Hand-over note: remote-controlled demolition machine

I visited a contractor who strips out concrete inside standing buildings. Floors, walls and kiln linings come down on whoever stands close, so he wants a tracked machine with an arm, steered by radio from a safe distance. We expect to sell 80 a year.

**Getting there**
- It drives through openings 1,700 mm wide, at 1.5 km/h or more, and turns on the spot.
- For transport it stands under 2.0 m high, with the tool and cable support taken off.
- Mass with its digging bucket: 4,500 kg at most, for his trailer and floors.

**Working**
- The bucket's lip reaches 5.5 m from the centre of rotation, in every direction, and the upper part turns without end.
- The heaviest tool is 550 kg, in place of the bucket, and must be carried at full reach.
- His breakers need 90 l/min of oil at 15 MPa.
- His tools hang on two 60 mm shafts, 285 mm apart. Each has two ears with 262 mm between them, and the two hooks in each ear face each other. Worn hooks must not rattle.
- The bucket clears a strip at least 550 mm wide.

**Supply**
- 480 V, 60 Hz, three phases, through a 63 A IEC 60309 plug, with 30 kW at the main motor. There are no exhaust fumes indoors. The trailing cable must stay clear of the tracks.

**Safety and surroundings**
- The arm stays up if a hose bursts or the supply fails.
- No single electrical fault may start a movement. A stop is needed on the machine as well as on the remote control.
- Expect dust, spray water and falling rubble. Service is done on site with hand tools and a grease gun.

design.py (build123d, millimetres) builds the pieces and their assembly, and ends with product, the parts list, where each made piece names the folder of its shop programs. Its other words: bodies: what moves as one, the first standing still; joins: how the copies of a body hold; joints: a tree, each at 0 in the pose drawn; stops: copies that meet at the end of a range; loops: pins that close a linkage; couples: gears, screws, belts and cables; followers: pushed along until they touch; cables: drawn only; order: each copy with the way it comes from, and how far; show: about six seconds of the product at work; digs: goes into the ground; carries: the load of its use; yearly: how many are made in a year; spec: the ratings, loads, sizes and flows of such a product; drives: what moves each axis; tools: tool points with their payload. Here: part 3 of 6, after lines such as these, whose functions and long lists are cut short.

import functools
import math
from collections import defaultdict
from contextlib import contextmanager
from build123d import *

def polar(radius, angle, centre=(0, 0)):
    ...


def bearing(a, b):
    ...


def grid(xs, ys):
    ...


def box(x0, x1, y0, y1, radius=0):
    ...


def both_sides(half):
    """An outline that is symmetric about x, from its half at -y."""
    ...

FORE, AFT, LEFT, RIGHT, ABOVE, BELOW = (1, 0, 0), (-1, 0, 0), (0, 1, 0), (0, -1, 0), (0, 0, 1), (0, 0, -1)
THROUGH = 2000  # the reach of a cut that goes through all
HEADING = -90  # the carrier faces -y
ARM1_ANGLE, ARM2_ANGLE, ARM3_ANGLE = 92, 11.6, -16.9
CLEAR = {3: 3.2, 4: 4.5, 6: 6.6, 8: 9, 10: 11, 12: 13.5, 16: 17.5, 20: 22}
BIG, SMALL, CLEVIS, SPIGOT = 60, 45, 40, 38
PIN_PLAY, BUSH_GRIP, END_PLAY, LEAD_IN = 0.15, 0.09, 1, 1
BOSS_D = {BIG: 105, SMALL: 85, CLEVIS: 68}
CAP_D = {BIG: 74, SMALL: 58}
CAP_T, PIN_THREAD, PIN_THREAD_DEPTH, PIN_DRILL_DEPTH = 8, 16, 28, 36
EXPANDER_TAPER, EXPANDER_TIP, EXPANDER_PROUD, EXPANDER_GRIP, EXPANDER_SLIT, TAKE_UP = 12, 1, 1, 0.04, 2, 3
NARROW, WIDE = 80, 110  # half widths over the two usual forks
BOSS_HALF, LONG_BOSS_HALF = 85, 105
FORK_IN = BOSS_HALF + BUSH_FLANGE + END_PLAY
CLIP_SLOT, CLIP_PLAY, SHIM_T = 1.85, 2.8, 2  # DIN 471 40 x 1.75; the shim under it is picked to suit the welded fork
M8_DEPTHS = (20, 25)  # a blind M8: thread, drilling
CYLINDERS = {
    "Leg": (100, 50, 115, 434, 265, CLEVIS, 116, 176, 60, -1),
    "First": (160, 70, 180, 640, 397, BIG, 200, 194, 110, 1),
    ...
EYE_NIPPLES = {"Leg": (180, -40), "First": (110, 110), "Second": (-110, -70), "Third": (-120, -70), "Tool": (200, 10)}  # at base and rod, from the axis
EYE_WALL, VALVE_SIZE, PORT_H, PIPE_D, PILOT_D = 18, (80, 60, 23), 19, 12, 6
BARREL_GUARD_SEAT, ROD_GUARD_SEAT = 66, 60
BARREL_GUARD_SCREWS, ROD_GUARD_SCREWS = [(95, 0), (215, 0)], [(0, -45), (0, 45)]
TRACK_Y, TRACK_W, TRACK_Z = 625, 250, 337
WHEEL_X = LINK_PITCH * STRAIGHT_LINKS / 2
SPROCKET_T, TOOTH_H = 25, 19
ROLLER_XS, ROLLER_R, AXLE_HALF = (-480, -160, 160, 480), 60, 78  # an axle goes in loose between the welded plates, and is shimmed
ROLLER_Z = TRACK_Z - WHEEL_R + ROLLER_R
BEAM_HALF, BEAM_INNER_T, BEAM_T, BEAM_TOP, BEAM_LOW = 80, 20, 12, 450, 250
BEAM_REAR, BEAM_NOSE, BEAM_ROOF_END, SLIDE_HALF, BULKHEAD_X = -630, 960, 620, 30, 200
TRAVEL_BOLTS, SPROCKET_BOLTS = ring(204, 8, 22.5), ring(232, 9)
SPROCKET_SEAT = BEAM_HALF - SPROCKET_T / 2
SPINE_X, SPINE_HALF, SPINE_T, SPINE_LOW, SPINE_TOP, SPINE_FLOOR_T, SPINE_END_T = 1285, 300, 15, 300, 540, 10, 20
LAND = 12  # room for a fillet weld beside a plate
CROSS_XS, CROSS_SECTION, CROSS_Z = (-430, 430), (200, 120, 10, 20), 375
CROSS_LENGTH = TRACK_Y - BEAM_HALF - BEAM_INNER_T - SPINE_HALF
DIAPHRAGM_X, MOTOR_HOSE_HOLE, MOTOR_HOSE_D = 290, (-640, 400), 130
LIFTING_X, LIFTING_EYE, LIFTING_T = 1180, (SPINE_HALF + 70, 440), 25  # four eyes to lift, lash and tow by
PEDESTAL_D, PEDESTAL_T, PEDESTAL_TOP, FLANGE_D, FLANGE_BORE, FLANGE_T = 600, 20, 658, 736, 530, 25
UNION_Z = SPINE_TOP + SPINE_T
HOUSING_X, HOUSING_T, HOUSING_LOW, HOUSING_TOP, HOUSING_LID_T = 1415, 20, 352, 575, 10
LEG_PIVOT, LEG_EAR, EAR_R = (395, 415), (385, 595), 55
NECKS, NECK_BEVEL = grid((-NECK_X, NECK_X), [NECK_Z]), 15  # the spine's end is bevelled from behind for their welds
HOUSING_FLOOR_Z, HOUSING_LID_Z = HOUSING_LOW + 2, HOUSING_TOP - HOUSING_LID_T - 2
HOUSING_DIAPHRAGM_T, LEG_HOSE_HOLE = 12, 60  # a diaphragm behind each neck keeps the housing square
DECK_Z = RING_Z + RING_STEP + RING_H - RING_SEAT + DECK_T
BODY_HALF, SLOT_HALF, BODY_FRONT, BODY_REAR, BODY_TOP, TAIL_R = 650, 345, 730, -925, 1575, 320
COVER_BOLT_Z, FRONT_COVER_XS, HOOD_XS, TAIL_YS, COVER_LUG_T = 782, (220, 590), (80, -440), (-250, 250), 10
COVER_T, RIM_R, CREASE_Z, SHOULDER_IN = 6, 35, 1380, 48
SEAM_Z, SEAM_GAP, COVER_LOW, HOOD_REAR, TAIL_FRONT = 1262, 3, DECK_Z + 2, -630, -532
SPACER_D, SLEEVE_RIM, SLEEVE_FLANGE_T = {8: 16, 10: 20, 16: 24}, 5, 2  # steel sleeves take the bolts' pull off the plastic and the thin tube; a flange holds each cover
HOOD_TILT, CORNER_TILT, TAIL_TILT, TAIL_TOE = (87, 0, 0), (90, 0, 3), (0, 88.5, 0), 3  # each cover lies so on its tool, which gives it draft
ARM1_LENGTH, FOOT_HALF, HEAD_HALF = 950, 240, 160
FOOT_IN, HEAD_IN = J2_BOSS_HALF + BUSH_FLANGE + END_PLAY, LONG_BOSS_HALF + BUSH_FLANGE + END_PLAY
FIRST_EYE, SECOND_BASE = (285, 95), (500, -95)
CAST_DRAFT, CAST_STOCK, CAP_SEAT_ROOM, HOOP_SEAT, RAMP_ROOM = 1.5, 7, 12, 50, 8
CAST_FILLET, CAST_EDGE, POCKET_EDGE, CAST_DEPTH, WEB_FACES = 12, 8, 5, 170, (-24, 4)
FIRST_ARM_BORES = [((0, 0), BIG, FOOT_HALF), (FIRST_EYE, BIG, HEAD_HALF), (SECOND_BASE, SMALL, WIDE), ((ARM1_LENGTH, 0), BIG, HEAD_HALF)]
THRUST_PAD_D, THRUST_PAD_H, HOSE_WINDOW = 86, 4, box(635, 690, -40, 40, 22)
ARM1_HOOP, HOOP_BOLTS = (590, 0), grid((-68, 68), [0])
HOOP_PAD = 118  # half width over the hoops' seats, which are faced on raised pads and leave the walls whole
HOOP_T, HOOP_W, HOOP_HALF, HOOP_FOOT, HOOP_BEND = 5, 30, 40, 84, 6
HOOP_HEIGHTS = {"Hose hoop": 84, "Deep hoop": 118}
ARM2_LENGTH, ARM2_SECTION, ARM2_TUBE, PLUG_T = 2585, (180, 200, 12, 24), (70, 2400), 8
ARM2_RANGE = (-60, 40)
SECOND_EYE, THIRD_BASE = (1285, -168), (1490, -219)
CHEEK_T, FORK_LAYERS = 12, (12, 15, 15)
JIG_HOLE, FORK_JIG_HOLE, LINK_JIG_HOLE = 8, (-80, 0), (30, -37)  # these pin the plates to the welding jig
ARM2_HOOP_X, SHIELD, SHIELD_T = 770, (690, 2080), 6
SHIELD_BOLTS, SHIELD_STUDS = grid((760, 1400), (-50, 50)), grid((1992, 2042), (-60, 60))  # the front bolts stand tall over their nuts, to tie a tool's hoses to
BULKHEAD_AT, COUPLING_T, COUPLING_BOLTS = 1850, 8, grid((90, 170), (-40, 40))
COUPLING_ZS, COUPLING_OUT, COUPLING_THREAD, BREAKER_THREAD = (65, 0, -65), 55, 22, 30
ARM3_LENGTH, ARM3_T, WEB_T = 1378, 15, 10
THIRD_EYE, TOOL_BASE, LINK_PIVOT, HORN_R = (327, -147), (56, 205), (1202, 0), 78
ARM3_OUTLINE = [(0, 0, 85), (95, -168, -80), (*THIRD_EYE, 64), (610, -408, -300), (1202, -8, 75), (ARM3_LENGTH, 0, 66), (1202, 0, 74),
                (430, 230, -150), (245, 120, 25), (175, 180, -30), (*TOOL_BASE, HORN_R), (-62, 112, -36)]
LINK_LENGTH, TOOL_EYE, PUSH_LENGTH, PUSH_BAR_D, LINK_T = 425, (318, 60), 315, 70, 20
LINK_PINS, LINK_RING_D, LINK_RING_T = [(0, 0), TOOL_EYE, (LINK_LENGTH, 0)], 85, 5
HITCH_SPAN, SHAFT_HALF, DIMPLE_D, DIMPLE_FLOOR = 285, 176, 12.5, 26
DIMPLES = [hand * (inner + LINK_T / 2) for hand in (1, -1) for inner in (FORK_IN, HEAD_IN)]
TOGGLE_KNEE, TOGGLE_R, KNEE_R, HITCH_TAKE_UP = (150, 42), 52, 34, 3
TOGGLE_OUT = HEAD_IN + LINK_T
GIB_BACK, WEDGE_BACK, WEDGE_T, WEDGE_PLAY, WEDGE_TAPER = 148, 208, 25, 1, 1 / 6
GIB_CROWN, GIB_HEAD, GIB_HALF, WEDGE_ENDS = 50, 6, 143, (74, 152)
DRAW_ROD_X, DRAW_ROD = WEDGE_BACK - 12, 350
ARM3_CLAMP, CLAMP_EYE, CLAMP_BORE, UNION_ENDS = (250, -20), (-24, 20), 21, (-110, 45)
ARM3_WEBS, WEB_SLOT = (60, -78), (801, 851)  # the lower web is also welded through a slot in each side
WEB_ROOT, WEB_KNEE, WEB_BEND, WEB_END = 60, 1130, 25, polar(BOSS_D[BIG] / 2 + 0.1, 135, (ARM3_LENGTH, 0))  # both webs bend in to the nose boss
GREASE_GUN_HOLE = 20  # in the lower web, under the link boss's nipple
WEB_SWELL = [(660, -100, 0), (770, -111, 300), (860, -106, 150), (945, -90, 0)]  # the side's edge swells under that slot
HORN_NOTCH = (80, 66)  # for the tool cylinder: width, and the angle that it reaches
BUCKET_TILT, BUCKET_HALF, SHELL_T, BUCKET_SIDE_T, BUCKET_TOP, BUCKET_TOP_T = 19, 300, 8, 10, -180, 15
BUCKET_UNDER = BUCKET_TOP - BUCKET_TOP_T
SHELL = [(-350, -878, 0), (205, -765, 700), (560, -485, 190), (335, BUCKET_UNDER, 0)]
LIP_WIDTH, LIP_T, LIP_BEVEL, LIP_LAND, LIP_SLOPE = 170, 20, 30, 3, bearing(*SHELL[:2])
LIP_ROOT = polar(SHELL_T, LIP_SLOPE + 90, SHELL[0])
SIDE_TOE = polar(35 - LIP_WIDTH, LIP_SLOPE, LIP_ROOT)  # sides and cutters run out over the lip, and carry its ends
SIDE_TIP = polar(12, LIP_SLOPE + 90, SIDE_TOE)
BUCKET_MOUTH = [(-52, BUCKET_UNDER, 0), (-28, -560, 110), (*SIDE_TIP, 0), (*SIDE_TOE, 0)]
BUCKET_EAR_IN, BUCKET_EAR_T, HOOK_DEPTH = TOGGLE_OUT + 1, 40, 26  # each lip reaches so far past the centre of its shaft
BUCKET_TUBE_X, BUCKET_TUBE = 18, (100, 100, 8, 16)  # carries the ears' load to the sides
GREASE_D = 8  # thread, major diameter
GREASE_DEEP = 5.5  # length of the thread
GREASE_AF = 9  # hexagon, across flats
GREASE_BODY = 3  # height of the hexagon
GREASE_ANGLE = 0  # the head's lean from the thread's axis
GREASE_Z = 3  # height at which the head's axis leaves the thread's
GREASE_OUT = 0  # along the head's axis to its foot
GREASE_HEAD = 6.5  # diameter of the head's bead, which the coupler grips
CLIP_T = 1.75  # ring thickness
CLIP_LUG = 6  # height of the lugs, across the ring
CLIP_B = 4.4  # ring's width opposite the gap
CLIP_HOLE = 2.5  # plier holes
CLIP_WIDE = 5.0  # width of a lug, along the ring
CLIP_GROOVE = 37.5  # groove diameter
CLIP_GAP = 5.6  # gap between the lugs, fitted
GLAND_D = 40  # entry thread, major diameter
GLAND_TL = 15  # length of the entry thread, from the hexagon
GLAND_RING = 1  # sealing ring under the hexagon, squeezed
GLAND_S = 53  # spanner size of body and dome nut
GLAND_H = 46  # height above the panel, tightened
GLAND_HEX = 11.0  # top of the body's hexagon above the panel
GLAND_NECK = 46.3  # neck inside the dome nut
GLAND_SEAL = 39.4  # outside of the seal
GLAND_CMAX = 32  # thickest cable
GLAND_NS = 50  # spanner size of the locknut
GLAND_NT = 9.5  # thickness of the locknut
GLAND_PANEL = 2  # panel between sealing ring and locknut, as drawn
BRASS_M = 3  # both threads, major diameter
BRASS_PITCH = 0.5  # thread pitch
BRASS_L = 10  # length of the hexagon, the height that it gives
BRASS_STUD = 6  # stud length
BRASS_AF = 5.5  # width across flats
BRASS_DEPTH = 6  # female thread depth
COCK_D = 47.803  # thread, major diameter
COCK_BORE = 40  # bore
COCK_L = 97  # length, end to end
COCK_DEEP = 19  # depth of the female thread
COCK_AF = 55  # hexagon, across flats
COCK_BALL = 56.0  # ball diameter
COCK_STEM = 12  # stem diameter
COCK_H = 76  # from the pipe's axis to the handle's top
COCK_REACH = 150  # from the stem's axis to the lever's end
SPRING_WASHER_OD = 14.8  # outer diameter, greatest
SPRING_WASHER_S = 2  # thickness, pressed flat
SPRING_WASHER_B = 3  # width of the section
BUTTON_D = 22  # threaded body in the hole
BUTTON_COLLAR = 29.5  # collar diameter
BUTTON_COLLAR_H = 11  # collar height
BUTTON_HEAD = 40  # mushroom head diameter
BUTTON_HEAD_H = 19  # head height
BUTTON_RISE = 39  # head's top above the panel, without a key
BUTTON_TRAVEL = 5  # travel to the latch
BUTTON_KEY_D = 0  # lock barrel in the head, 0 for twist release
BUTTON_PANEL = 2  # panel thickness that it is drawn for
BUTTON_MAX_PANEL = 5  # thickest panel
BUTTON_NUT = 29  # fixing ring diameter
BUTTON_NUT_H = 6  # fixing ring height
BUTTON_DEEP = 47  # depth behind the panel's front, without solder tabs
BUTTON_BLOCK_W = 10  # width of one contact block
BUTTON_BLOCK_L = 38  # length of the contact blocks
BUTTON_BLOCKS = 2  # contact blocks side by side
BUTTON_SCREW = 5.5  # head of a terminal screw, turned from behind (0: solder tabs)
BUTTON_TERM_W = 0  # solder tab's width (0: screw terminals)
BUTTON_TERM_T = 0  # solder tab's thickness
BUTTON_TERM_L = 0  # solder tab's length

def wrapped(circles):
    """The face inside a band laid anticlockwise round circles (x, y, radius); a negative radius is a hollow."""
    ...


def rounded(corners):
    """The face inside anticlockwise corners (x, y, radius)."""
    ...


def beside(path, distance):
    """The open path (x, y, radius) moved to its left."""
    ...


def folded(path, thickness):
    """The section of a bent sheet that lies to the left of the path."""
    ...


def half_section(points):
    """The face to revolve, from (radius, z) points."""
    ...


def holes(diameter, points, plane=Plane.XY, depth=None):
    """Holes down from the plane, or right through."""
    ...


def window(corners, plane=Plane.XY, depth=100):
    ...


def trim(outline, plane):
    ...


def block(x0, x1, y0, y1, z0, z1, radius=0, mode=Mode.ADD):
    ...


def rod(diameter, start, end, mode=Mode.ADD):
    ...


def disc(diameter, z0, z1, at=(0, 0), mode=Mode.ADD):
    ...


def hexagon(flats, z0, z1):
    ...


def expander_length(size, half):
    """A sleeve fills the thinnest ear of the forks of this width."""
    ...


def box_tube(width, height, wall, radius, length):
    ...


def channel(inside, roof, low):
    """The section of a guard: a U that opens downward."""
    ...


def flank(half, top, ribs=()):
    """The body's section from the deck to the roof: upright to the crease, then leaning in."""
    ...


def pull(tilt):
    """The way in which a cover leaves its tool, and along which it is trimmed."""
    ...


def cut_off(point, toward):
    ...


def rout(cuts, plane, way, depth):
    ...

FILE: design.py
@functools.cache
def tail(inset):
    """The skin of the rear cover, which lies under the hoods, or the room so far inside it."""
    radius, centre, low = TAIL_R - COVER_T, (BODY_REAR + TAIL_R, BODY_HALF - TAIL_R - 4), DECK_Z - 60
    ribs = [(radius - sunk, z, 20) for sunk, z in ((0, 845), (9, 870), (9, 1145), (0, 1170), (0, 1255), (9, 1280), (9, 1315), (0, 1340))]
    section = beside(flank(radius, BODY_TOP - COVER_T, ribs), inset)
    face = rounded(section + [(0, low, 0)])
    with BuildPart() as skin:
        left = Plane((*centre, 0), x_dir=polar(1, 90 + TAIL_TOE), z_dir=polar(1, TAIL_TOE)) * face
        extrude(left, amount=160, dir=polar(1, TAIL_TOE))
        revolve(left, Axis((*centre, 0), ABOVE), 90 - TAIL_TOE)
        extrude(Plane((*centre, 0), x_dir=AFT, z_dir=LEFT) * face, amount=centre[1], dir=RIGHT)
        block(centre[0], centre[0] + 160, 0, centre[1] + 20, low, section[-1][1])
        mirror(about=Plane.XZ)
    return skin.part


def tail_vents():
    return [box(y, y + 270, z, z + 26, 10) for y in (-285, 15) for z in (900, 950, 1000, 1050, 1095, 1200, 1358, 1405, 1445, 1485)]


def make_rear_cover():
    with BuildPart() as shell:
        add(tail(0))
        add(tail(COVER_T), mode=Mode.SUBTRACT)
        cut_off((TAIL_FRONT, 0, BODY_TOP), -pull(TAIL_TILT))
        cut_off((TAIL_FRONT, 0, DECK_Z), pull(TAIL_TILT).cross(Vector(LEFT)))
        rout(tail_vents(), Plane.YZ.offset(BODY_REAR), pull(TAIL_TILT), 70)
        holes(SPACER_D[10], grid(TAIL_YS, [COVER_BOLT_Z]), Plane.YZ)
    return shell.part


# ---- Arm


def drafted(face, z0, z1, mode=Mode.ADD, draft=CAST_DRAFT):
    """A prism from z0 to z1 that narrows on its way, or widens if it is a pocket."""
    plane = Plane.XY.offset(z0)
    start = plane * face if z1 > z0 else -(plane * face)
    extrude(start, amount=abs(z1 - z0), taper=-draft if mode == Mode.SUBTRACT else draft, mode=mode)


def hollow(corners, floor, mouth):
    """The sand that stands in a pocket of the casting: drafted, and rounded where the walls meet the floor. The corners lie at the floor."""
    wider = abs(mouth - floor) * math.tan(math.radians(CAST_DRAFT))
    with BuildPart() as sand:
        drafted(rounded(beside(corners[-1:] + corners + corners[:1], -wider)[1:-1]), mouth, floor)
        fillet(sand.faces().sort_by(Axis.Z)[0 if mouth > floor else -1].edges(), CAST_FILLET)
    return sand.part


@functools.cache
def first_arm_casting():
    foot, head, waist = FOOT_HALF + CAST_STOCK, HEAD_HALF + CAST_STOCK, WIDE + CAST_STOCK
    foot_gap, head_gap, (front, back) = FOOT_IN + THRUST_PAD_H, HEAD_IN + THRUST_PAD_H, WEB_FACES
    near, far, pad = ARM1_HOOP[0] - HOOP_SEAT / 2, ARM1_HOOP[0] + HOOP_SEAT / 2, waist + CAST_STOCK
    hoop_pad = [(near, -waist, 10), (near + 10, -pad, 16), (far - 10, -pad, 16), (far, -waist, 10)]
    plan = both_sides([(95, -foot_gap, 25), (-120, -foot_gap, 0), (-120, -foot, 0), (115, -foot, 200), (285, -head, 100), (340, -head, 60), (450, -waist, 150),
                       *hoop_pad, (650, -waist, 80), (735, -head, 80), (1080, -head, 0), (1080, -head_gap, 0), (735, -head_gap, 20)])
    profile = [(0, 0, 80), (340, -200, -120), (*SECOND_BASE, 56), (670, -240, -145), (800, -5, 100), (ARM1_LENGTH, 0, 84), (720, 600, -500),
               (*FIRST_EYE, 66), (140, 160, -80)]  # the first cylinder's lugs run out along the back, and carry the waist
    with BuildPart() as ramp:  # the folded second arm lies in this; behind it the walls stay thick
        slope = Plane(swung((ARM1_LENGTH, 0), ARM2_ANGLE - ARM1_ANGLE + ARM2_RANGE[0])).offset(-ARM2_SECTION[1] / 2 - RAMP_ROOM)
        drafted(rounded(both_sides([(580, -54, 25), (690, -111, 40), (770, -111, 25)])), -200, 20)
        split(bisect_by=slope)
        fillet(ramp.faces().filter_by(slope).edges(), CAST_FILLET)
    with BuildPart() as pads:  # raised thrust faces inside both forks
        for (x, face), hand in grid(((0, FOOT_IN), (ARM1_LENGTH, HEAD_IN)), (1, -1)):
            for depth in (-50, 50):
                drafted(rounded(box(x - 50, x + 50, *sorted((hand * (face - 5), hand * (face + 20))))), 0, depth)
        extrude([Plane.XZ * Pos(x, 0) * Face(Wire.make_circle(THRUST_PAD_D / 2)) for x in (0, ARM1_LENGTH)], amount=THROUGH, both=True, mode=Mode.INTERSECT)
    triangle = hollow([(125, 12, 16), (360, 12, 16), (360, 52, 18), (125, 178, 16)], front, -CAST_DEPTH)
    flank = hollow([(170, -230, 20), (170, -300, 20), (520, -300, 20), (520, -121, 20), (378, -121, 150)], -back, -CAST_DEPTH)  # behind it stands a lug of the first cylinder
    with BuildPart() as casting:
        drafted(rounded(plan), 0, -CAST_DEPTH)
        drafted(rounded(plan), 0, CAST_DEPTH)
        trim(wrapped(profile), Plane.XZ)
        fillet(casting.edges(Select.NEW), CAST_EDGE)
        add([triangle, triangle.mirror(Plane.XZ)], mode=Mode.SUBTRACT)  # the triangular hollow and its rib
        fillet(casting.edges(Select.NEW), POCKET_EDGE)
        add(hollow(both_sides([(392, -71, 25), (790, -71, 20)]), front, -CAST_DEPTH), mode=Mode.SUBTRACT)
        fillet(casting.edges(Select.NEW), POCKET_EDGE)
        add([flank, flank.mirror(Plane.XZ), ramp.part], mode=Mode.SUBTRACT)
        add(hollow(both_sides([(40, -165, 20), (150, -165, 30), (215, -100, 30), (350, -100, 40), (450, -58, 40), (790, -58, 20)]), back, CAST_DEPTH), mode=Mode.SUBTRACT)
        for depth in (-30, 10):
            drafted(rounded(HOSE_WINDOW), 0, depth, Mode.SUBTRACT)
        add(pads.part)
    return casting.part

def make_first_arm():
    with BuildPart() as arm:
        add(first_arm_casting())
        for hand in (1, -1):
            for (x, z), size, half in FIRST_ARM_BORES:
                rod(CAP_D[size] + CAP_SEAT_ROOM, (x, hand * half, z), (x, hand * 300, z), Mode.SUBTRACT)  # seats of the caps
            for x, face in ((0, FOOT_IN), (ARM1_LENGTH, HEAD_IN)):
                rod(THRUST_PAD_D + 2, (x, hand * (face - 10), 0), (x, hand * face, 0), Mode.SUBTRACT)  # thrust faces inside both forks
            block(ARM1_HOOP[0] - HOOP_SEAT / 2, ARM1_HOOP[0] + HOOP_SEAT / 2, *sorted((hand * HOOP_PAD, hand * 140)), -180, 180, mode=Mode.SUBTRACT)
            for size, depth in zip((8, 6.8), M8_DEPTHS):
                holes(size, HOOP_BOLTS, Plane(outward(ARM1_HOOP, hand * HOOP_PAD) * Rot(0, 0, 90)), depth)
        for point, size, _ in FIRST_ARM_BORES:
            holes(size, [point], Plane.XZ)
    return arm.part


def make_hoop(name):
    y, z, inner, outer = HOOP_HALF, HOOP_HEIGHTS[name], HOOP_BEND, HOOP_BEND + HOOP_T
    with BuildPart() as hoop:
        extrude(Plane.XZ * folded([(-HOOP_FOOT, 0, 0), (-y, 0, outer), (-y, z, inner), (y, z, inner), (y, 0, outer), (HOOP_FOOT, 0, 0)], HOOP_T), amount=HOOP_W / 2, both=True)
        holes(CLEAR[8], HOOP_BOLTS)
    return hoop.part


def make_second_arm_tube():
    width, height, wall, radius = ARM2_SECTION
    with BuildPart() as tube:
        with BuildSketch(Plane.YZ.offset(ARM2_TUBE[0])):
            RectangleRounded(width, height, radius)
            RectangleRounded(width - 2 * wall, height - 2 * wall, radius - wall, mode=Mode.SUBTRACT)
        extrude(amount=ARM2_TUBE[1] - ARM2_TUBE[0])
        holes(10, SHIELD_BOLTS + SHIELD_STUDS, Plane.XY.offset(height / 2), 2 * wall)
        holes(10, [(BULKHEAD_AT + x, z) for x, z in COUPLING_BOLTS], Plane.XZ)
        holes(8, [(ARM2_HOOP_X, z) for z, _ in HOOP_BOLTS], Plane.XZ)
    return tube.part


def make_tube_plug():
    width, height = ARM2_SECTION[:2]
    with BuildPart() as plate:
        block(6 - width / 2, width / 2 - 6, 6 - height / 2, height / 2 - 6, 0, PLUG_T, 18)
    return plate.part


def make_root_cheek():
    with BuildPart() as plate:
        extrude(wrapped([(0, 0, 88), (300, -45, 28), (370, 0, 25), (300, 45, 28)]), amount=CHEEK_T)
        holes(BOSS_D[BIG] + 0.4, [(0, 0)])
    return plate.part


def make_cylinder_ear():
    with BuildPart() as plate:
        extrude(wrapped([(880, -62, 10), (930, -480, -400), (*SECOND_EYE, 70), (1330, -555, -300), (*THIRD_BASE, 68), (1700, -290, -140), (1700, -98, 10), (1640, -72, 20)]), amount=WIDE - FORK_IN)
        holes(SMALL, [SECOND_EYE, THIRD_BASE])
    return plate.part


def fork_layer(circles, thickness, jig_holes=()):
    with BuildPart() as plate:  # drawn about J4
        extrude(wrapped(circles), amount=thickness)
        holes(BIG, [(0, 0)])
        if jig_holes:
            holes(JIG_HOLE, jig_holes)
    return plate.part


def make_fork_inner():
    return fork_layer([(0, 0, 76), (-150, 45, 70), (-340, 70, 30), (-415, 5, 25), (-345, -52, 22)], FORK_LAYERS[0])


def make_fork_middle():
    return fork_layer([(0, 0, 72), (-150, 58, 70), (-245, 88, 40), (-318, 15, 22), (-300, -15, 18)], FORK_LAYERS[1])


def make_fork_outer():
    return fork_layer([(0, 0, 56), (-230, 30, 22), (-232, 0, 22)], FORK_LAYERS[2], [FORK_JIG_HOLE])


def make_hose_shield():
    with BuildPart() as plate:
        extrude(rounded(both_sides([(SHIELD[0], -165, 15), (1800, -165, 30), (1900, -95, 30), (SHIELD[1], -95, 15)])), amount=SHIELD_T)
        holes(CLEAR[10], SHIELD_BOLTS + SHIELD_STUDS)
    return plate.part


def make_coupling_bracket():
    with BuildPart() as bracket:  # lies on the tube at z = 0; the bulkhead stands up at x = 0
        extrude(Plane.XZ * folded([(0, 92, 0), (0, 0, 18), (200, 0, 0)], COUPLING_T), amount=98, both=True)
        trim(rounded(both_sides([(-10, -110, 0), (150, -110, 0), (205, -55, 0)])), Plane.XY)
        holes(CLEAR[10], COUPLING_BOLTS)
        holes(COUPLING_THREAD + 0.5, grid(COUPLING_ZS[::2], [COUPLING_OUT]), Plane.YZ)
        holes(BREAKER_THREAD + 0.5, [(COUPLING_ZS[1], COUPLING_OUT)], Plane.YZ)
    return bracket.part


def make_bulkhead_union():
    with BuildPart() as union:
        disc(COUPLING_THREAD, -30, 0)
        disc(20, -95, -30)
        hexagon(30, 0, 14)
        disc(22, 14, 26)
        hexagon(27, 26, 46)
        disc(26, 46, 100)  # the hose's ferrule
    return union.part


def make_tool_coupling(thread):
    with BuildPart() as coupling:  # ISO 16028 size 19
        disc(thread, -30, 0)
        disc(thread - 2, -95, -30)
        hexagon(41, 0, 24)
        revolve(half_section([(0, 24), (19, 24), (19, 45), (23, 48), (23, 95), (18, 100), (18, 128), (0, 128)]), Axis.Z)
    return coupling.part


def make_third_arm_side():
    with BuildPart() as plate:
        extrude(wrapped(ARM3_OUTLINE), amount=ARM3_T)
        extrude(rounded(WEB_SWELL), amount=ARM3_T)
        holes(BOSS_D[BIG] + 0.4, [(0, 0), (ARM3_LENGTH, 0)])
        holes(BOSS_D[SMALL] + 0.4, [LINK_PIVOT])
        holes(SMALL, [THIRD_EYE, TOOL_BASE])
        holes(8, [ARM3_CLAMP])
        window(box(*WEB_SLOT, ARM3_WEBS[1] - 3, ARM3_WEBS[1] + WEB_T + 2, 3))
    return plate.part


def make_third_arm_web(level=ARM3_WEBS[0]):
    with BuildPart() as plate:
        extrude(Plane.XZ * folded([(WEB_ROOT, level, 0), (WEB_KNEE, level, WEB_BEND), (*WEB_END, 0)], WEB_T), amount=NARROW - ARM3_T, both=True)
    return plate.part


def make_third_arm_belly():
    knee = (WEB_KNEE, -ARM3_WEBS[1] - WEB_T)
    with BuildPart() as plate:  # the lower web, drawn upside down
        add(make_third_arm_web(knee[1]))
        holes(GREASE_GUN_HOLE, [(LINK_PIVOT[0] - WEB_KNEE, 0)], Plane(swung(knee, bearing(knee, WEB_END))))
    return plate.part


def make_horn_cap():
    reach = HORN_R + SHELL_T
    corner = polar(2 * reach, 115)
    with BuildPart() as cap:  # drawn about the tool cylinder's pin
        extrude(folded([(*polar(12, -35, polar(reach, 55)), 0), (*corner, reach), (*polar(12, 265, polar(reach, 175)), 0)], SHELL_T), amount=NARROW - 4, both=True)
        window([(0, 0, 0), (*polar(2 * reach, 20), 0), (*polar(2 * reach, HORN_NOTCH[1]), 0)], depth=HORN_NOTCH[0] / 2)
    return cap.part


def make_hose_clamp():
    x, z = CLAMP_EYE
    with BuildPart() as clamp:
        block(x - 14, 14, -15, 15, 0, 6, 4)
        block(x - 14, x + 14, -15, 15, 6, z + 14, 3)
        rod(CLAMP_BORE, (x, -15, z), (x, 15, z), Mode.SUBTRACT)
        holes(CLEAR[8], [(0, 0)])
    return clamp.part


def make_hose_union():
    low, high = UNION_ENDS
    with BuildPart() as union:  # the clamp grips it at z = 0
        disc(CLAMP_BORE, low, high)
        hexagon(27, -30, -20)
        hexagon(27, -56, -36)
        disc(26, low, -60)  # the hose's ferrule
    return union.part


def make_barrel_guard():
    cheek = [(-52, -48, 45), (205, -48, 20), (250, -72, 20), (860, -62, 8), (820, 30, 20), (820, 80, 0), (72, 80, 0), (72, 46, 4), (-52, 46, 45)]
    with BuildPart() as guard:
        extrude(channel(NARROW + 2, BARREL_GUARD_SEAT, -80), amount=900, both=True)
        trim(rounded(cheek), Plane.XZ)
        holes(CAP_D[SMALL] + 4, [(0, 0)], Plane.XZ)
        holes(CLEAR[8], BARREL_GUARD_SCREWS)
    return guard.part


def make_rod_guard():
    with BuildPart() as guard:
        extrude(channel(NARROW - 6, ROD_GUARD_SEAT, -80), amount=700, both=True)
        trim(rounded([(-650, -58, 8), (-130, -36, 20), (-45, 20, 20), (-30, ROD_GUARD_SEAT - 7, 3), (24, ROD_GUARD_SEAT - 7, 0), (24, 80, 0), (-650, 80, 0)]), Plane.XZ)
        holes(CLEAR[8], ROD_GUARD_SCREWS)
    return guard.part


def make_side_link():
    with BuildPart() as link:
        extrude(wrapped([(0, 0, 70), (222, -118, -160), (LINK_LENGTH, 0, 58), (205, -150, 302)]), amount=LINK_T)
        holes(SPIGOT, LINK_PINS)
        holes(JIG_HOLE, [LINK_JIG_HOLE])
    return link.part


def make_link_ring():
    with BuildPart() as washer:
        disc(LINK_RING_D, 0, LINK_RING_T)
        holes(SPIGOT, [(0, 0)])
    return washer.part


def make_push_bar():
    with BuildPart() as bar:
        rod(PUSH_BAR_D, (28, 0, 0), (PUSH_LENGTH - 42, 0, 0))
        holes(BOSS_D[SMALL] + 0.2, [(0, 0)])  # saddles for the bosses
        holes(BOSS_D[BIG] + 0.2, [(PUSH_LENGTH, 0)])
    return bar.part


def wedge_window(x0, x1):
    half = WEDGE_T / 2 + WEDGE_PLAY
    window(box(x0, x1, -half, half, WEDGE_PLAY))


def make_front_toggle():
    with BuildPart() as toggle:
        extrude(wrapped([(0, 0, TOGGLE_R), (196, -4, 40), (*TOGGLE_KNEE, KNEE_R)]), amount=LINK_T)
        holes(BIG, [(0, 0)])
        with BuildSketch():
            with Locations(TOGGLE_KNEE):
                SlotCenterToCenter(2 * HITCH_TAKE_UP, CLEAR[20])
        extrude(amount=LINK_T, mode=Mode.SUBTRACT)
        wedge_window(GIB_BACK, WEDGE_BACK + 2 * HITCH_TAKE_UP)
        rod(12, (0, 0, LINK_T / 2), (-2 * TOGGLE_R, 0, LINK_T / 2), Mode.SUBTRACT)
    return toggle.part


def make_rear_toggle():
    with BuildPart() as toggle:
        extrude(wrapped([(HITCH_SPAN, 0, TOGGLE_R), (*TOGGLE_KNEE, KNEE_R), (158, -4, 40)]), amount=LINK_T)
        holes(BIG, [(HITCH_SPAN, 0)])
        holes(20, [TOGGLE_KNEE])
        wedge_window(GIB_BACK - 2 * HITCH_TAKE_UP, WEDGE_BACK)
        rod(12, (HITCH_SPAN, 0, LINK_T / 2), (HITCH_SPAN + 2 * TOGGLE_R, 0, LINK_T / 2), Mode.SUBTRACT)
    return toggle.part


def on_taper(y):
    """A corner on the face that gib and wedge share. Both are equally wide where the toggles meet."""
    return ((GIB_BACK + WEDGE_BACK) / 2 - (abs(y) - HEAD_IN) * WEDGE_TAPER, y, 0)


def make_hitch_gib():
    heel, neck = GIB_BACK - GIB_HEAD, TOGGLE_OUT + GIB_HEAD
    with BuildPart() as gib:  # its heads stand outside the front toggles
        extrude(rounded(both_sides([(GIB_BACK, -neck, GIB_HEAD - 0.5), (heel, -neck, 0), (heel, -GIB_HALF, 0), on_taper(-GIB_HALF), on_taper(-GIB_CROWN)])), amount=WEDGE_T / 2, both=True)
    return gib.part


def make_hitch_wedge():
    tip, head = WEDGE_ENDS
    with BuildPart() as wedge:
        extrude(rounded([on_taper(tip), (WEDGE_BACK, tip, 0), (WEDGE_BACK, head, 0), on_taper(head)]), amount=WEDGE_T / 2, both=True)
        holes(CLEAR[12], [(DRAW_ROD_X, 0)], Plane.XZ)
    return wedge.part


def make_draw_rod():
    with BuildPart() as bar:
        disc(12, -DRAW_ROD, 0)
    return bar.part


def make_set_screw():
    with BuildPart() as screw:
        disc(12, -20, 0)
        with BuildSketch():
            RegularPolygon(3, 6, major_radius=False)
        extrude(amount=-6, mode=Mode.SUBTRACT)
    return screw.part


def make_hitch_shaft():
    with BuildPart() as shaft:
        disc(BIG - PIN_PLAY, -SHAFT_HALF, SHAFT_HALF)
        chamfer(shaft.edges().filter_by(GeomType.CIRCLE), 2)
        for z in DIMPLES:  # the toggles' set screws stand in these, so that the shaft can't walk out
            drill = half_section([(DIMPLE_FLOOR - 0.3 * DIMPLE_D, z), (BIG, z), (BIG, z + DIMPLE_D / 2), (DIMPLE_FLOOR, z + DIMPLE_D / 2)])
            revolve(drill, Axis((0, 0, z), FORE), mode=Mode.SUBTRACT)
    return shaft.part


def make_bucket_shell():
    with BuildPart() as shell:
        extrude(folded(SHELL, SHELL_T), amount=BUCKET_HALF + 6, both=True)
    return shell.part


def make_bucket_side():
    inside = beside(SHELL, SHELL_T)
    with BuildPart() as plate:
        extrude(rounded(inside[1:] + [(inside[-1][0] - 20, BUCKET_UNDER, 0)] + BUCKET_MOUTH), amount=BUCKET_SIDE_T)
    return plate.part


def make_side_cutter():
    with BuildPart() as plate:
        extrude(rounded([(-54, -215, 4), (-32, -558, 106), (*SIDE_TIP, 4), (*SIDE_TOE, 0), (*polar(110, LIP_SLOPE, LIP_ROOT), 20), (78, -590, 150), (54, -215, 15)]), amount=BUCKET_SIDE_T)
    return plate.part


def make_bucket_top():
    with BuildPart() as plate:
        block(-60, 338, -BUCKET_HALF - 8, BUCKET_HALF + 8, 0, BUCKET_TOP_T, 4)
    return plate.part


def make_bucket_tube():
    return box_tube(*BUCKET_TUBE, 2 * (BUCKET_HALF - BUCKET_SIDE_T))


def make_bucket_lip():
    bevel = (LIP_T - LIP_LAND) / math.tan(math.radians(LIP_BEVEL))
    with BuildPart() as lip:  # the edge is at x = 0
        extrude(Plane.XZ * rounded([(0, 0, 0), (LIP_WIDTH, 0, 0), (LIP_WIDTH, LIP_T, 0), (bevel, LIP_T, 0), (0, LIP_LAND, 0)]), amount=BUCKET_HALF + BUCKET_SIDE_T + 8, both=True)
    return lip.part


def make_bucket_ear(stock=0):
    def at(along, above, radius):
        """A corner that is measured from the front shaft, along the hitch."""
        return (*polar(above, 90 - BUCKET_TILT, polar(along, -BUCKET_TILT)), radius)

    def lip(x, toward, hand):
        """A lead-in of 45 degrees, from within the slot outward."""
        return [at(x - 3 * toward, hand * (BIG / 2 - 3), 0), at(x + 6 * toward, hand * (BIG / 2 + 6), 6)]

    rear = HITCH_SPAN - HOOK_DEPTH
    with BuildPart() as ear:
        extrude(rounded([(-48, BUCKET_TOP, 0), (326, BUCKET_TOP, 0), (372, -135, 30), (358, -26, 55), (262, -26, 15), *lip(rear, -1, 1)[::-1], *lip(rear, -1, -1), (190, -125, 40), (130, -125, 80),
                         *lip(HOOK_DEPTH, 1, -1)[::-1], *lip(HOOK_DEPTH, 1, 1), (42, 72, 20), (-100, 92, 65), (-86, -120, 60)]), amount=BUCKET_EAR_T)
        with BuildSketch():  # two opposed hooks for the hitch's 60 mm shafts
            with Locations(at(HITCH_SPAN / 2, 0, 0)):
                SlotCenterToCenter(HITCH_SPAN, BIG - 2 * stock, rotation=-BUCKET_TILT)
        extrude(amount=BUCKET_EAR_T, mode=Mode.SUBTRACT)
    return ear.part


# ---- Catalogue units


def make_grease_nipple():
    lean = math.radians(GREASE_ANGLE)
    along = (math.sin(lean), 0, math.cos(lean))
    with BuildPart() as nipple:
        Cylinder(GREASE_D / 2, GREASE_DEEP, align=(Align.CENTER, Align.CENTER, Align.MAX))
        chamfer(nipple.edges().group_by(Axis.Z)[0], 0.6)
        with BuildSketch():
            RegularPolygon(GREASE_AF / 2, 6, major_radius=False, rotation=30)  # a flat faces +x
        extrude(amount=GREASE_BODY)
        with BuildSketch(Plane(origin=(0, 0, GREASE_Z), x_dir=(along[2], 0, -along[0]), z_dir=(0, -1, 0))):  # half the head
            f = GREASE_OUT
            Polygon((0, 0), (3, 0), (3, f), (2.45, f + 1.4), (2.45, f + 2.8), (GREASE_HEAD / 2, f + 3.8), (GREASE_HEAD / 2, f + 4.9), (1.6, f + 7.5), (0, f + 7.5), align=None)
        revolve(axis=Axis((0, 0, GREASE_Z), along))
        with Locations(Plane(origin=(0, 0, GREASE_Z), x_dir=(along[2], 0, -along[0]), z_dir=along).offset(GREASE_OUT + 7.5)):
            Cylinder(1, 1, mode=Mode.SUBTRACT)
            with Locations((0, 0, -0.9)):
                Sphere(0.9)  # the ball that closes it
        with Locations((0, 0, -GREASE_DEEP)):
            Cylinder(1.25, GREASE_DEEP + GREASE_Z, align=(Align.CENTER, Align.CENTER, Align.MIN), mode=Mode.SUBTRACT)
    return nipple.part


def make_clip_ring():
    inner = CLIP_GROOVE / 2  # it sits on the groove's floor
    across = CLIP_GAP / 2 + CLIP_WIDE / 2  # from the middle to a plier hole
    with BuildPart() as ring:
        with BuildSketch() as flat:
            with Locations((0, 0.2 * CLIP_B)):
                Circle(inner + 0.8 * CLIP_B)  # off centre: the ring thins towards its lugs
            with Locations((-across, -0.6 * inner), (across, -0.6 * inner)):
                Rectangle(CLIP_WIDE, inner + CLIP_LUG, align=(Align.CENTER, Align.MAX))
            Circle(inner + CLIP_LUG, mode=Mode.INTERSECT)
            Circle(inner, mode=Mode.SUBTRACT)
            Rectangle(CLIP_GAP, inner + 2 * CLIP_LUG, align=(Align.CENTER, Align.MAX), mode=Mode.SUBTRACT)
            fillet(flat.vertices(), 0.15 * CLIP_B)
            down = math.sqrt((inner + CLIP_LUG - CLIP_HOLE) ** 2 - across**2)
            with Locations((-across, -down), (across, -down)):
                Circle(CLIP_HOLE / 2, mode=Mode.SUBTRACT)  # for the pliers
        extrude(amount=CLIP_T)
    return ring.part


def gland_helper(s, z, h):
    with BuildPart() as hexagon:
        with Locations((0, 0, z)):
            Cylinder(0.578 * s, h, align=(Align.CENTER, Align.CENTER, Align.MIN))
        chamfer(hexagon.faces().sort_by(Axis.Z)[-1].edges(), 0.05 * s)
        with BuildSketch(Plane.XY.offset(z)):
            RegularPolygon(s / 2, 6, major_radius=False)
        extrude(amount=h, mode=Mode.INTERSECT)
    return hexagon.part


def make_gland_body():
    r, top, end = GLAND_D / 2, 0.66 * GLAND_H, GLAND_RING - GLAND_TL
    with BuildPart() as body:
        add(gland_helper(GLAND_S, GLAND_RING, GLAND_HEX - GLAND_RING))
        with BuildSketch(Plane.XZ):  # entry thread below, neck for the dome nut above
            Polygon((0, end), (r - 0.7, end), (r, end + 0.7), (r, GLAND_RING + 0.5), (GLAND_NECK / 2, GLAND_RING + 0.5), (GLAND_NECK / 2, top), (0, top), align=None)
        revolve(axis=Axis.Z)
        with BuildSketch(Plane.XZ):  # cable bore, and the pocket of the seal
            Polygon((0, -GLAND_TL - 1), (GLAND_CMAX / 2 + 0.4, -GLAND_TL - 1), (GLAND_CMAX / 2 + 0.4, GLAND_HEX), (GLAND_SEAL / 2, GLAND_HEX), (GLAND_SEAL / 2, top + 1), (0, top + 1), align=None)
        revolve(axis=Axis.Z, mode=Mode.SUBTRACT)
    return body.part


def make_gland_seal():
    with BuildPart() as seal:
        with BuildSketch(Plane.XZ):
            Polygon((GLAND_CMAX / 2, GLAND_HEX), (GLAND_SEAL / 2 - 0.05, GLAND_HEX), (GLAND_SEAL / 2 - 0.05, 0.7 * GLAND_H), (GLAND_CMAX / 2 + 0.6, 0.93 * GLAND_H), (GLAND_CMAX / 2, 0.93 * GLAND_H), align=None)
        revolve(axis=Axis.Z)
        with BuildSketch():  # the sealing ring under the hexagon
            Circle(GLAND_S / 2)
            Circle(GLAND_D / 2 + 0.1, mode=Mode.SUBTRACT)
        extrude(amount=GLAND_RING)
    return seal.part


def make_gland_dome_nut():
    low, mouth = GLAND_HEX + 1, GLAND_CMAX / 2 + 0.7
    with BuildPart() as nut:
        add(gland_helper(GLAND_S, low, 0.64 * GLAND_H - low))
        with BuildSketch(Plane.XZ):  # the rounded dome
            with BuildLine():
                Polyline((0, low), (0.48 * GLAND_S, low), (0.48 * GLAND_S, 0.7 * GLAND_H))
                RadiusArc((0.48 * GLAND_S, 0.7 * GLAND_H), (mouth + 0.5, GLAND_H), -0.42 * GLAND_S)
                Polyline((mouth + 0.5, GLAND_H), (0, GLAND_H), (0, low))
            make_face()
        revolve(axis=Axis.Z)
        with BuildSketch(Plane.XZ):  # thread, then the cone that squeezes the seal
            Polygon((0, low - 1), (GLAND_NECK / 2 + 0.05, low - 1), (GLAND_NECK / 2 + 0.05, 0.67 * GLAND_H), (GLAND_SEAL / 2, 0.7 * GLAND_H + 0.1), (mouth, 0.93 * GLAND_H), (mouth, GLAND_H + 1), (0, GLAND_H + 1), align=None)
        revolve(axis=Axis.Z, mode=Mode.SUBTRACT)
    return nut.part


def make_gland_locknut():
    with BuildPart() as nut:
        add(gland_helper(GLAND_NS, GLAND_PANEL, GLAND_NT), rotation=(180, 0, 0))
        Cylinder(GLAND_D / 2 + 0.05, 4 * GLAND_H, mode=Mode.SUBTRACT)
    return nut.part


def make_brass_standoff():
    up, down = (Align.CENTER, Align.CENTER, Align.MIN), (Align.CENTER, Align.CENTER, Align.MAX)
    with BuildPart() as standoff:
        Cylinder(0.59 * BRASS_AF, BRASS_L, align=up)
        chamfer(standoff.edges().filter_by(GeomType.CIRCLE), 0.08 * BRASS_AF)  # turned ends, which cut the hexagon's corners
        with BuildSketch():
            RegularPolygon(BRASS_AF / 2, 6, major_radius=False, rotation=30)
        extrude(amount=BRASS_L, mode=Mode.INTERSECT)
        with Locations((0, 0, BRASS_L)):
            Cylinder(BRASS_M / 2, BRASS_DEPTH, align=down, mode=Mode.SUBTRACT)  # female thread, at its major diameter
        Cylinder(BRASS_M / 2 - 0.65 * BRASS_PITCH, 1.5 * BRASS_PITCH, align=down)  # undercut
        with Locations((0, 0, -1.5 * BRASS_PITCH)):
            Cylinder(BRASS_M / 2, BRASS_STUD - 1.5 * BRASS_PITCH, align=down)  # stud
        chamfer(standoff.edges().group_by(Axis.Z)[0], 0.6 * BRASS_PITCH)
    return standoff.part


def make_cock_body():
    with BuildPart() as body:
        with Locations(Rotation(0, 90, 0)):
            Cylinder(COCK_BALL / 2 + 2.5, COCK_L - 2 * COCK_DEEP - 1)
        chamfer(body.edges().filter_by(GeomType.CIRCLE), 1.5)
        for hand in (-1, 1):
            with BuildSketch(Plane.YZ.offset(hand * COCK_L / 2)):
                RegularPolygon(COCK_AF / 2, 6, major_radius=False)
            extrude(amount=-hand * (COCK_DEEP + 1))
        Cylinder(COCK_STEM / 2 + 3.5, 0.66 * COCK_H, align=(Align.CENTER, Align.CENTER, Align.MIN))  # the stem's neck
        with Locations(Rotation(0, 90, 0)):
            Cylinder(COCK_BORE / 2, COCK_L, mode=Mode.SUBTRACT)
        with Locations(*[Location((hand * (COCK_L - COCK_DEEP) / 2, 0, 0), (0, 90, 0)) for hand in (-1, 1)]):
            Cylinder(COCK_D / 2, COCK_DEEP, mode=Mode.SUBTRACT)
        Sphere(COCK_BALL / 2 + 0.15, mode=Mode.SUBTRACT)
        Cylinder(COCK_STEM / 2 + 0.1, COCK_H, align=(Align.CENTER, Align.CENTER, Align.MIN), mode=Mode.SUBTRACT)
    return body.part


def make_cock_handle():
    low, thick, wide = 0.66 * COCK_H + 0.3, 0.05 * COCK_H + 0.5, 1.6 * COCK_STEM + 3
    with BuildPart() as handle:
        Sphere(COCK_BALL / 2)
        Cylinder(COCK_STEM / 2, low + 2 * thick + 2, align=(Align.CENTER, Align.CENTER, Align.MIN))
        with Locations(Rotation(0, 90, 0)):
            Cylinder(COCK_BORE / 2, COCK_L, mode=Mode.SUBTRACT)
        with BuildSketch(Plane.XZ):  # the lever from the side: a cranked strip
            with BuildLine():
                lever = Polyline((-wide / 2, low + thick / 2), (wide * 0.7, low + thick / 2), (wide * 0.7 + 0.3 * COCK_H, COCK_H - thick), (COCK_REACH - 1, COCK_H - thick))
            trace(lever, thick)
        extrude(amount=wide / 2, both=True)
        with BuildSketch(Plane.YZ.offset(wide * 0.7 + 0.36 * COCK_H)):  # the plastic sleeve
            with Locations((0, COCK_H - thick)):
                RectangleRounded(wide + 3, 2 * thick, 0.9 * thick)
        extrude(amount=COCK_REACH - wide * 0.7 - 0.36 * COCK_H)
        with BuildSketch(Plane.XY.offset(low + thick)):  # the nut
            RegularPolygon(0.8 * COCK_STEM, 6, major_radius=False)
        extrude(amount=0.55 * COCK_STEM)
    return handle.part


def make_spring_washer():
    with BuildPart() as washer:
        Cylinder(SPRING_WASHER_OD / 2, SPRING_WASHER_S, align=(Align.CENTER, Align.CENTER, Align.MIN))
        Cylinder(SPRING_WASHER_OD / 2 - SPRING_WASHER_B, 3 * SPRING_WASHER_S, mode=Mode.SUBTRACT)
        with Locations(Location((SPRING_WASHER_OD / 2, 0, SPRING_WASHER_S / 2), (30, 0, 0))):  # the slanting split
            Box(SPRING_WASHER_OD / 2, 0.12 * SPRING_WASHER_B + 0.1, 4 * SPRING_WASHER_S, mode=Mode.SUBTRACT)
    return washer.part


def make_button_body():
    with BuildPart() as body:
        Cylinder(BUTTON_COLLAR / 2, BUTTON_COLLAR_H, align=(Align.CENTER, Align.CENTER, Align.MIN))
        fillet(body.edges().group_by(Axis.Z)[-1], 1.2)
        Cylinder(BUTTON_D / 2, BUTTON_MAX_PANEL + BUTTON_NUT_H + 2, rotation=(180, 0, 0), align=(Align.CENTER, Align.CENTER, Align.MIN))
        with Locations((0, 0, BUTTON_COLLAR_H)):
            Cylinder(0.41 * BUTTON_D + 0.15, 2 * BUTTON_TRAVEL + 2, mode=Mode.SUBTRACT)  # the head's stem slides here
    return body.part


def make_button_head():
    with BuildPart() as head:
        with Locations((0, 0, BUTTON_RISE - BUTTON_HEAD_H / 2)):
            Cylinder(BUTTON_HEAD / 2, BUTTON_HEAD_H)
        fillet(head.edges().group_by(Axis.Z)[-1], 0.5 * BUTTON_HEAD_H)
        fillet(head.edges().group_by(Axis.Z)[0], 1.5)
        with Locations((0, 0, BUTTON_COLLAR_H - 0.8)):
            Cylinder(0.41 * BUTTON_D, BUTTON_RISE - BUTTON_COLLAR_H - 2, align=(Align.CENTER, Align.CENTER, Align.MIN))
        if BUTTON_KEY_D:
            with Locations((0, 0, BUTTON_RISE - 1)):
                Cylinder(BUTTON_KEY_D / 2, 5, align=(Align.CENTER, Align.CENTER, Align.MIN))
            with Locations((0, 0, BUTTON_RISE + 4)):
                Box(2, 0.55 * BUTTON_KEY_D, 6, mode=Mode.SUBTRACT)  # keyway
        else:
            with BuildSketch(Plane.XY.offset(BUTTON_RISE)):  # arrows that show the way to turn
                for a in (0, 120, 240):
                    SlotArc(CenterArc((0, 0), 0.19 * BUTTON_HEAD, a, 60), 0.035 * BUTTON_HEAD)
                    with Locations(Location((0.19 * BUTTON_HEAD * math.cos(math.radians(a)), 0.19 * BUTTON_HEAD * math.sin(math.radians(a)), 0), (0, 0, a + 30))):
                        RegularPolygon(0.07 * BUTTON_HEAD, 3)
            extrude(amount=-0.7, mode=Mode.SUBTRACT)
    return head.part


def make_button_nut():
    with BuildPart() as nut:
        with Locations((0, 0, -BUTTON_PANEL - BUTTON_NUT_H / 2)):
            Cylinder(BUTTON_NUT / 2, BUTTON_NUT_H)
            with PolarLocations(BUTTON_NUT / 2, 12):
                Cylinder(0.05 * BUTTON_NUT, BUTTON_NUT_H, mode=Mode.SUBTRACT)
            Cylinder(BUTTON_D / 2, BUTTON_NUT_H, mode=Mode.SUBTRACT)
    return nut.part


def make_button_contacts():
    top = -BUTTON_MAX_PANEL - BUTTON_NUT_H - 2
    with BuildPart() as contacts:
        with Locations((0, 0, top - 3)):
            Box(BUTTON_COLLAR, BUTTON_COLLAR, 6)  # coupling on the body's end
        fillet(contacts.edges().filter_by(Axis.Z), 2)
        with Locations((0, 0, (top - 6 - BUTTON_DEEP) / 2)):
            with GridLocations(BUTTON_BLOCK_W, 0, BUTTON_BLOCKS, 1):
                Box(BUTTON_BLOCK_W - 0.3, BUTTON_BLOCK_L, BUTTON_DEEP + top - 6)
        if BUTTON_SCREW:
            with GridLocations(BUTTON_BLOCK_W, BUTTON_BLOCK_L, BUTTON_BLOCKS, 2):
                with Locations((0, 0, 8 - BUTTON_DEEP)):
                    Box(4.5, 12, 4.5, mode=Mode.SUBTRACT)  # the wire goes in at the block's end
            with GridLocations(BUTTON_BLOCK_W, BUTTON_BLOCK_L - 10, BUTTON_BLOCKS, 2):
                with Locations((0, 0, -BUTTON_DEEP)):
                    Cylinder(BUTTON_SCREW / 2 + 0.5, 6, mode=Mode.SUBTRACT)
                with Locations((0, 0, 2.2 - BUTTON_DEEP)):
                    Cylinder(BUTTON_SCREW / 2, 2.4)  # terminal screw, sunk
                with Locations((0, 0, 1 - BUTTON_DEEP)):
                    Box(BUTTON_SCREW, 1, 1.6, mode=Mode.SUBTRACT)
        else:
            with Locations((0, 0, -BUTTON_DEEP - BUTTON_TERM_L / 2)):
                with GridLocations(BUTTON_BLOCK_W, BUTTON_BLOCK_L - 1.6 * BUTTON_TERM_W, BUTTON_BLOCKS, 2):
                    Box(BUTTON_TERM_W, BUTTON_TERM_T, BUTTON_TERM_L)
    return contacts.part


# ---- Where each copy stands, what it is joined to, and the order of assembly

PLACES, BODIES, JOINS, STEPS = defaultdict(list), defaultdict(list), [], [[]]
JOINTS, LOOPS, DRIVES, COUPLES, FOLLOWERS, STOPS, CABLES, BARRELS = [], [], [], [], [], [], [], {}


def side(y):
    """Stands a flat piece upright, from y toward -y."""
    return Pos(0, y, 0) * Rot(90, 0, 0)


def across(x):
    """Stands a flat piece across the link, from x toward +x."""
    return Pos(x, 0, 0) * Plane.YZ.location


def swung(point, angle):
    return Pos(point[0], 0, point[1]) * Rot(0, -angle, 0)


def facing(point, way):
    return Plane(point, z_dir=way).location


def outward(point, y):
    return Pos(point[0], y, point[1]) * Rot(-math.copysign(90, y), 0, 0)


def on_face(face, points):
    return [face * Pos(*point) for point in points]


class Link:
    """A body and its frame."""

    def __init__(self, body, frame):
        self.body, self.frame = body, frame

    def moved(self, place, body=None):
        return Link(body or self.body, self.frame * place)

    def at(self, *point):
        return [round(v, 3) for v in (self.frame * Pos(*point)).position]

    def way(self, direction):
        return [round(v, 6) for v in ((self.frame * Pos(*direction)).position - self.frame.position).normalized()]

    def sees(self, other, point):
        """A pivot of another link, as (x, z) in this frame."""
        found = (self.frame.inverse() * other.frame * Pos(point[0], 0, point[1])).position
        return (found.X, found.Z)

    def put(self, piece, *places, way=None, travel=120, via=None, step=True, **joins):
        """Fits copies, each from `way` or along its own z, after a move along `via`, and joins them to those named."""
        names, steps = [], defaultdict(list)
        for place in places or [Pos()]:
            PLACES[piece].append(self.frame * place)
            names.append(f"{piece}-{len(PLACES[piece])}")
            steps[tuple(self.way(way) if way else self.moved(place).way(ABOVE))].append(names[-1])
            JOINS.extend([names[-1], other, kind] for kind, others in joins.items() for other in others)
        BODIES[self.body] += names
        for direction, some in steps.items() if step else ():
            route = {"path": [[travel * v for v in direction], [math.hypot(*via) * v for v in self.way(via)]]} if via else {"from": list(direction), "travel": travel}
            STEPS[-1].append({"put": some, **route})
        return names

    def pair(self, piece, inner, thickness, travel=300, **joins):
        return self.put(piece, side(inner + thickness), way=LEFT, travel=travel, **joins) + self.put(piece, side(-inner), way=RIGHT, travel=travel, **joins)

    def unit(self, names, way, travel):
        """The parts of one bought unit go in together."""
        STEPS[-1].append({"put": names, "from": self.way(way), "travel": travel})

    @contextmanager
    def aside(self, name, way, travel):
        """What is built on the bench first, and then fitted as one."""
        STEPS.append([])
        yield
        steps = STEPS.pop()
        STEPS[-1] += [{"group": name, "steps": steps}, {"put": ["@" + name], "from": self.way(way), "travel": travel}]

    def joint(self, name, on, span=None, axis=RIGHT, kind="hinge", **more):
        """Hangs this body on another, at the origin of its frame."""
        JOINTS.append({"name": name, "type": kind, "on": on.body, "moves": self.body, "at": self.at(0, 0, 0), "axis": self.way(axis), **({"range": list(span)} if span else {}), **more})


def drive(joint, by, rated, peak, speed, brake=True):
    # valve sections are limited to 185 bar for first arm, tool and legs, else to 165; a cylinder has no brake, its load-holding valve locks it up to 240 bar
    DRIVES.append({"joint": joint, "by": by, "rated": rated, "peak": peak, "speed": speed, "brake": brake})


def boss_place(point, nipple):
    """A boss lies across its link, with the grease hole at that angle."""
    return swung(point, nipple - 90) * side(0)


def greased(link, point, radius, nipple):
    link.put("Grease nipple", swung(point, nipple - 90) * Pos(0, 0, radius), travel=25)


def bushed(link, boss, size, half, point, nipple, bush="Bush"):
    link.put(f"{bush} {size}", outward(point, half), outward(point, -half), press=boss)
    greased(link, point, BOSS_D[size] / 2, nipple)


def capped(link, size, half, point):
    link.put(f"Pin cap {size}", outward(point, half), outward(point, -half), travel=40)
    link.put("Bolt M16x30", outward(point, half + CAP_T), outward(point, -half - CAP_T), travel=40)


def pinned(link, size, half, point, fork, way=LEFT):
    """`fork` names the left and the right ear."""
    link.put(f"Pin {size}x{2 * half}", outward(point, 0), way=way, travel=2 * half + 60)
    for ear, hand in zip(fork, (1, -1)):
        link.put(f"Expander {size}x{expander_length(size, half)}", outward(point, hand * (half + EXPANDER_PROUD)), travel=40, press=[ear])
    capped(link, size, half + EXPANDER_PROUD, point)


def clevis_place(point, hand, out=0):
    """A clevis pin lies across its link, with its head to that side and the flat upward."""
    return swung(point, 90) * Rot(-90 * hand, 0, 0) * Pos(0, 0, out)

def clipped(link, half, point, hand):
    pin = link.put(f"Clevis pin {CLEVIS}x{2 * half}", clevis_place(point, hand), travel=2 * half + 20)
    link.put("Shim ring", clevis_place(point, -hand, half), travel=20)
    link.put("Circlip", clevis_place(point, -hand, half + CLIP_PLAY + (CLIP_SLOT - CLIP_T) / 2), travel=20, snap=pin)


def cylinder(name, parent, base, child, eye, way, travel, tag=""):
    """Hangs a cylinder between two links: the barrel swings, the rod slides, and its pin closes the loop."""
    closed, stroke, pin, *widths = CYLINDERS[name][3:8]
    end, label = parent.sees(child, eye), f"{tag}{name.lower()}"
    length = math.dist(base, end)
    barrel = BARRELS[label] = parent.moved(swung(base, bearing(base, end)), f"{label} barrel")
    ram = barrel.moved(Pos(length, 0, 0), f"{label} rod")
    with barrel.aside(f"{label} cylinder", way, travel):
        parts = barrel.put(f"{name} cylinder barrel", step=False) + ram.put(f"{name} cylinder rod", step=False)
        barrel.unit(parts, ABOVE, 100)
        for link, part, width, nipple in zip((barrel, ram), parts, widths, EYE_NIPPLES[name]):
            link.put(f"Eye bush {pin}", outward((0, 0), width / 2), outward((0, 0), -width / 2), press=[part])
            greased(link, (0, 0), pin / 2 + EYE_WALL, nipple)
    barrel.joint(f"{label} cylinder swing", parent)
    ram.joint(f"{label} cylinder stroke", barrel, (round(closed - length, 1), round(closed + stroke - length, 1)), FORE, "slide")
    LOOPS.append({"between": [ram.body, child.body], "at": ram.at(0, 0, 0), "axis": ram.way(RIGHT)})
    return barrel, ram, parts


carrier = Link("carrier", Rot(0, 0, HEADING))
HANDS = {"left": 1, "right": -1}
HOUSINGS = {end: carrier.moved(Pos(way * HOUSING_X, 0, 0) * Rot(0, 0, 90 * way)) for end, way in (("front", 1), ("rear", -1))}  # -y looks away from the tracks


def weld_lower_frame():
    roof = carrier.put("Spine roof", Pos(0, 0, SPINE_TOP))
    sides = carrier.pair("Spine side", SPINE_HALF - SPINE_T, SPINE_T, weld=roof)
    carrier.put("Spine diaphragm", across(DIAPHRAGM_X), across(-DIAPHRAGM_X - SPINE_T), way=BELOW, travel=300, weld=roof + sides)
    floor = carrier.put("Spine floor", Pos(0, 0, SPINE_LOW - SPINE_FLOOR_T), way=BELOW, weld=sides)
    pedestal = carrier.put("Pedestal", Pos(0, 0, UNION_Z), weld=roof)
    carrier.put("Pedestal flange", Pos(0, 0, PEDESTAL_TOP), weld=pedestal)
    for wall, hand in zip(sides, HANDS.values()):
        out, beam = (0, hand, 0), carrier.moved(Pos(0, hand * TRACK_Y, 0))
        carrier.put("Lifting eye", *[Rot(0, 0, 90 - 90 * hand) * across(x - LIFTING_T / 2) for x in (LIFTING_X, -LIFTING_X)], way=out, weld=[wall])
        members = carrier.put("Cross member", *[outward((x, CROSS_Z), hand * SPINE_HALF) for x in CROSS_XS], weld=[wall])
        members += carrier.put("Tail brace", side(hand * (SPINE_HALF + CROSS_LENGTH / 2) + CROSS_LENGTH / 2), way=out, weld=[wall])
        inner = beam.put("Beam inner plate", side(-hand * (BEAM_HALF + BEAM_INNER_T / 2) + BEAM_INNER_T / 2), way=out, weld=members)
        bulkhead = beam.put("Beam bulkhead", across(BULKHEAD_X - BEAM_T), way=out, weld=inner)
        outer = beam.put("Beam outer plate", side(hand * (BEAM_HALF + BEAM_T / 2) + BEAM_T / 2), way=out, weld=bulkhead)
        beam.put("Beam roof", Pos(0, 0, BEAM_TOP), travel=300, weld=inner + outer)
    bosses = []
    for (name, housing), way in zip(HOUSINGS.items(), (0, 180)):
        end = carrier.moved(Rot(0, 0, way))
        with end.aside(f"{name} housing", FORE, 200):  # the necks are welded all round to the housing, then to the open back of the spine's end
            back = housing.put("Housing plate", side(NARROW))
            lids = housing.put("Housing floor", Pos(0, 0, HOUSING_FLOOR_Z), way=RIGHT, weld=back)
            webs = housing.put("Housing diaphragm", *[across(x - HOUSING_DIAPHRAGM_T / 2) for x, _ in NECKS], way=RIGHT, weld=back + lids)
            lids += housing.put("Housing lid", Pos(0, 0, HOUSING_LID_Z), way=RIGHT, weld=back + webs)
            front = housing.put("Housing plate", side(HOUSING_T - NARROW), weld=lids + webs)
            for hand in (1, -1):
                pivot = (hand * LEG_PIVOT[0], LEG_PIVOT[1])
                housing.put("Housing keeper", clevis_place((hand * LEG_EAR[0], LEG_EAR[1]), 1, NARROW), weld=back)
                bosses.append((housing, housing.put("Leg boss", boss_place(pivot, -90), travel=200, weld=back + front), SMALL, BOSS_HALF, pivot, -90))
            necks = end.put("Housing neck", *on_face(across(SPINE_X - LAND), NECKS), way=AFT, weld=back)
            plate = end.put("Spine end", across(SPINE_X), way=AFT, weld=necks)
        JOINS.extend([*plate, wall, "weld"] for wall in roof + sides + floor)
    for boss in bosses:
        bushed(*boss)
    for wall, hand in zip(sides, HANDS.values()):
        carrier.put("Spine grommet", outward(MOTOR_HOSE_HOLE, hand * SPINE_HALF), travel=40, via=(0, 0, -250), press=[wall])


def fit_track(name, hand):
    beam = carrier.moved(Pos(0, hand * TRACK_Y, 0))
    idler = beam.moved(Pos(WHEEL_X, 0, TRACK_Z), f"{name} idler")
    wheel = idler.put("Idler wheel", side(0), step=False)
    beam.unit(beam.put("Idler yoke", Pos(WHEEL_X, 0, TRACK_Z) * side(0), step=False) + wheel, FORE, 800)
    beam.put("Bolt M16x30", facing((BULKHEAD_X - BEAM_T, 0, TRACK_Z), AFT), travel=60)
    idler.joint(f"{name} idler", carrier, axis=LEFT)
    for k, x in enumerate(ROLLER_XS, 1):
        roller = beam.moved(Pos(x, 0, ROLLER_Z), f"{name} roller {k}")
        beam.unit(beam.put("Roller axle", Pos(x, 0, ROLLER_Z) * side(0), step=False) + roller.put("Roller shell", side(0), step=False), BELOW, 120)
        roller.joint(roller.body, carrier, axis=LEFT)
    beam.put("Roller shim", *[Pos(x, 0, ROLLER_Z) * side(y) for x, y in grid(ROLLER_XS, (BEAM_HALF, -AXLE_HALF))], way=BELOW, travel=80)
    beam.put("Bolt M16x40", *[outward((x, ROLLER_Z), hand * y) for x, y in grid(ROLLER_XS, (BEAM_HALF + BEAM_T, -BEAM_HALF - BEAM_INNER_T))])
    seat = beam.moved(Pos(-WHEEL_X, -hand * BEAM_HALF, TRACK_Z) * Rot(-90 * hand, 0, 0))
    hub = seat.moved(Pos(), f"{name} sprocket")
    parts = seat.put("Travel motor", step=False) + hub.put("Travel hub", step=False)
    seat.unit(parts, ABOVE, 350)
    seat.put("Bolt M12x35", *[facing((*point, -BEAM_INNER_T), BELOW) for point in TRAVEL_BOLTS], travel=180, via=(0, 300 * hand, 0))
    sprocket = hub.put("Sprocket", Pos(0, 0, SPROCKET_SEAT), travel=150)
    hub.put("Bolt M12x40", *on_face(Pos(0, 0, SPROCKET_SEAT + SPROCKET_T), SPROCKET_BOLTS))
    hub.moved(Pos(0, 0, BEAM_HALF)).joint(f"{name} track", carrier, axis=(0, 0, hand))
    belt = beam.put("Track belt", Pos(0, 0, TRACK_Z) * side(0), step=False)
    STEPS[-1].append({"put": belt, "in_place": "wound"})  # the endless belt is levered over the wheels with the adjuster let down
    COUPLES.append({"follows": f"{name} idler", "drive": f"{name} track", "between": wheel + sprocket, "belt": belt[0]})  # the belt also turns the rollers
    drive(f"{name} track", parts, 3000, 3200, 140)  # 1.8 km/h
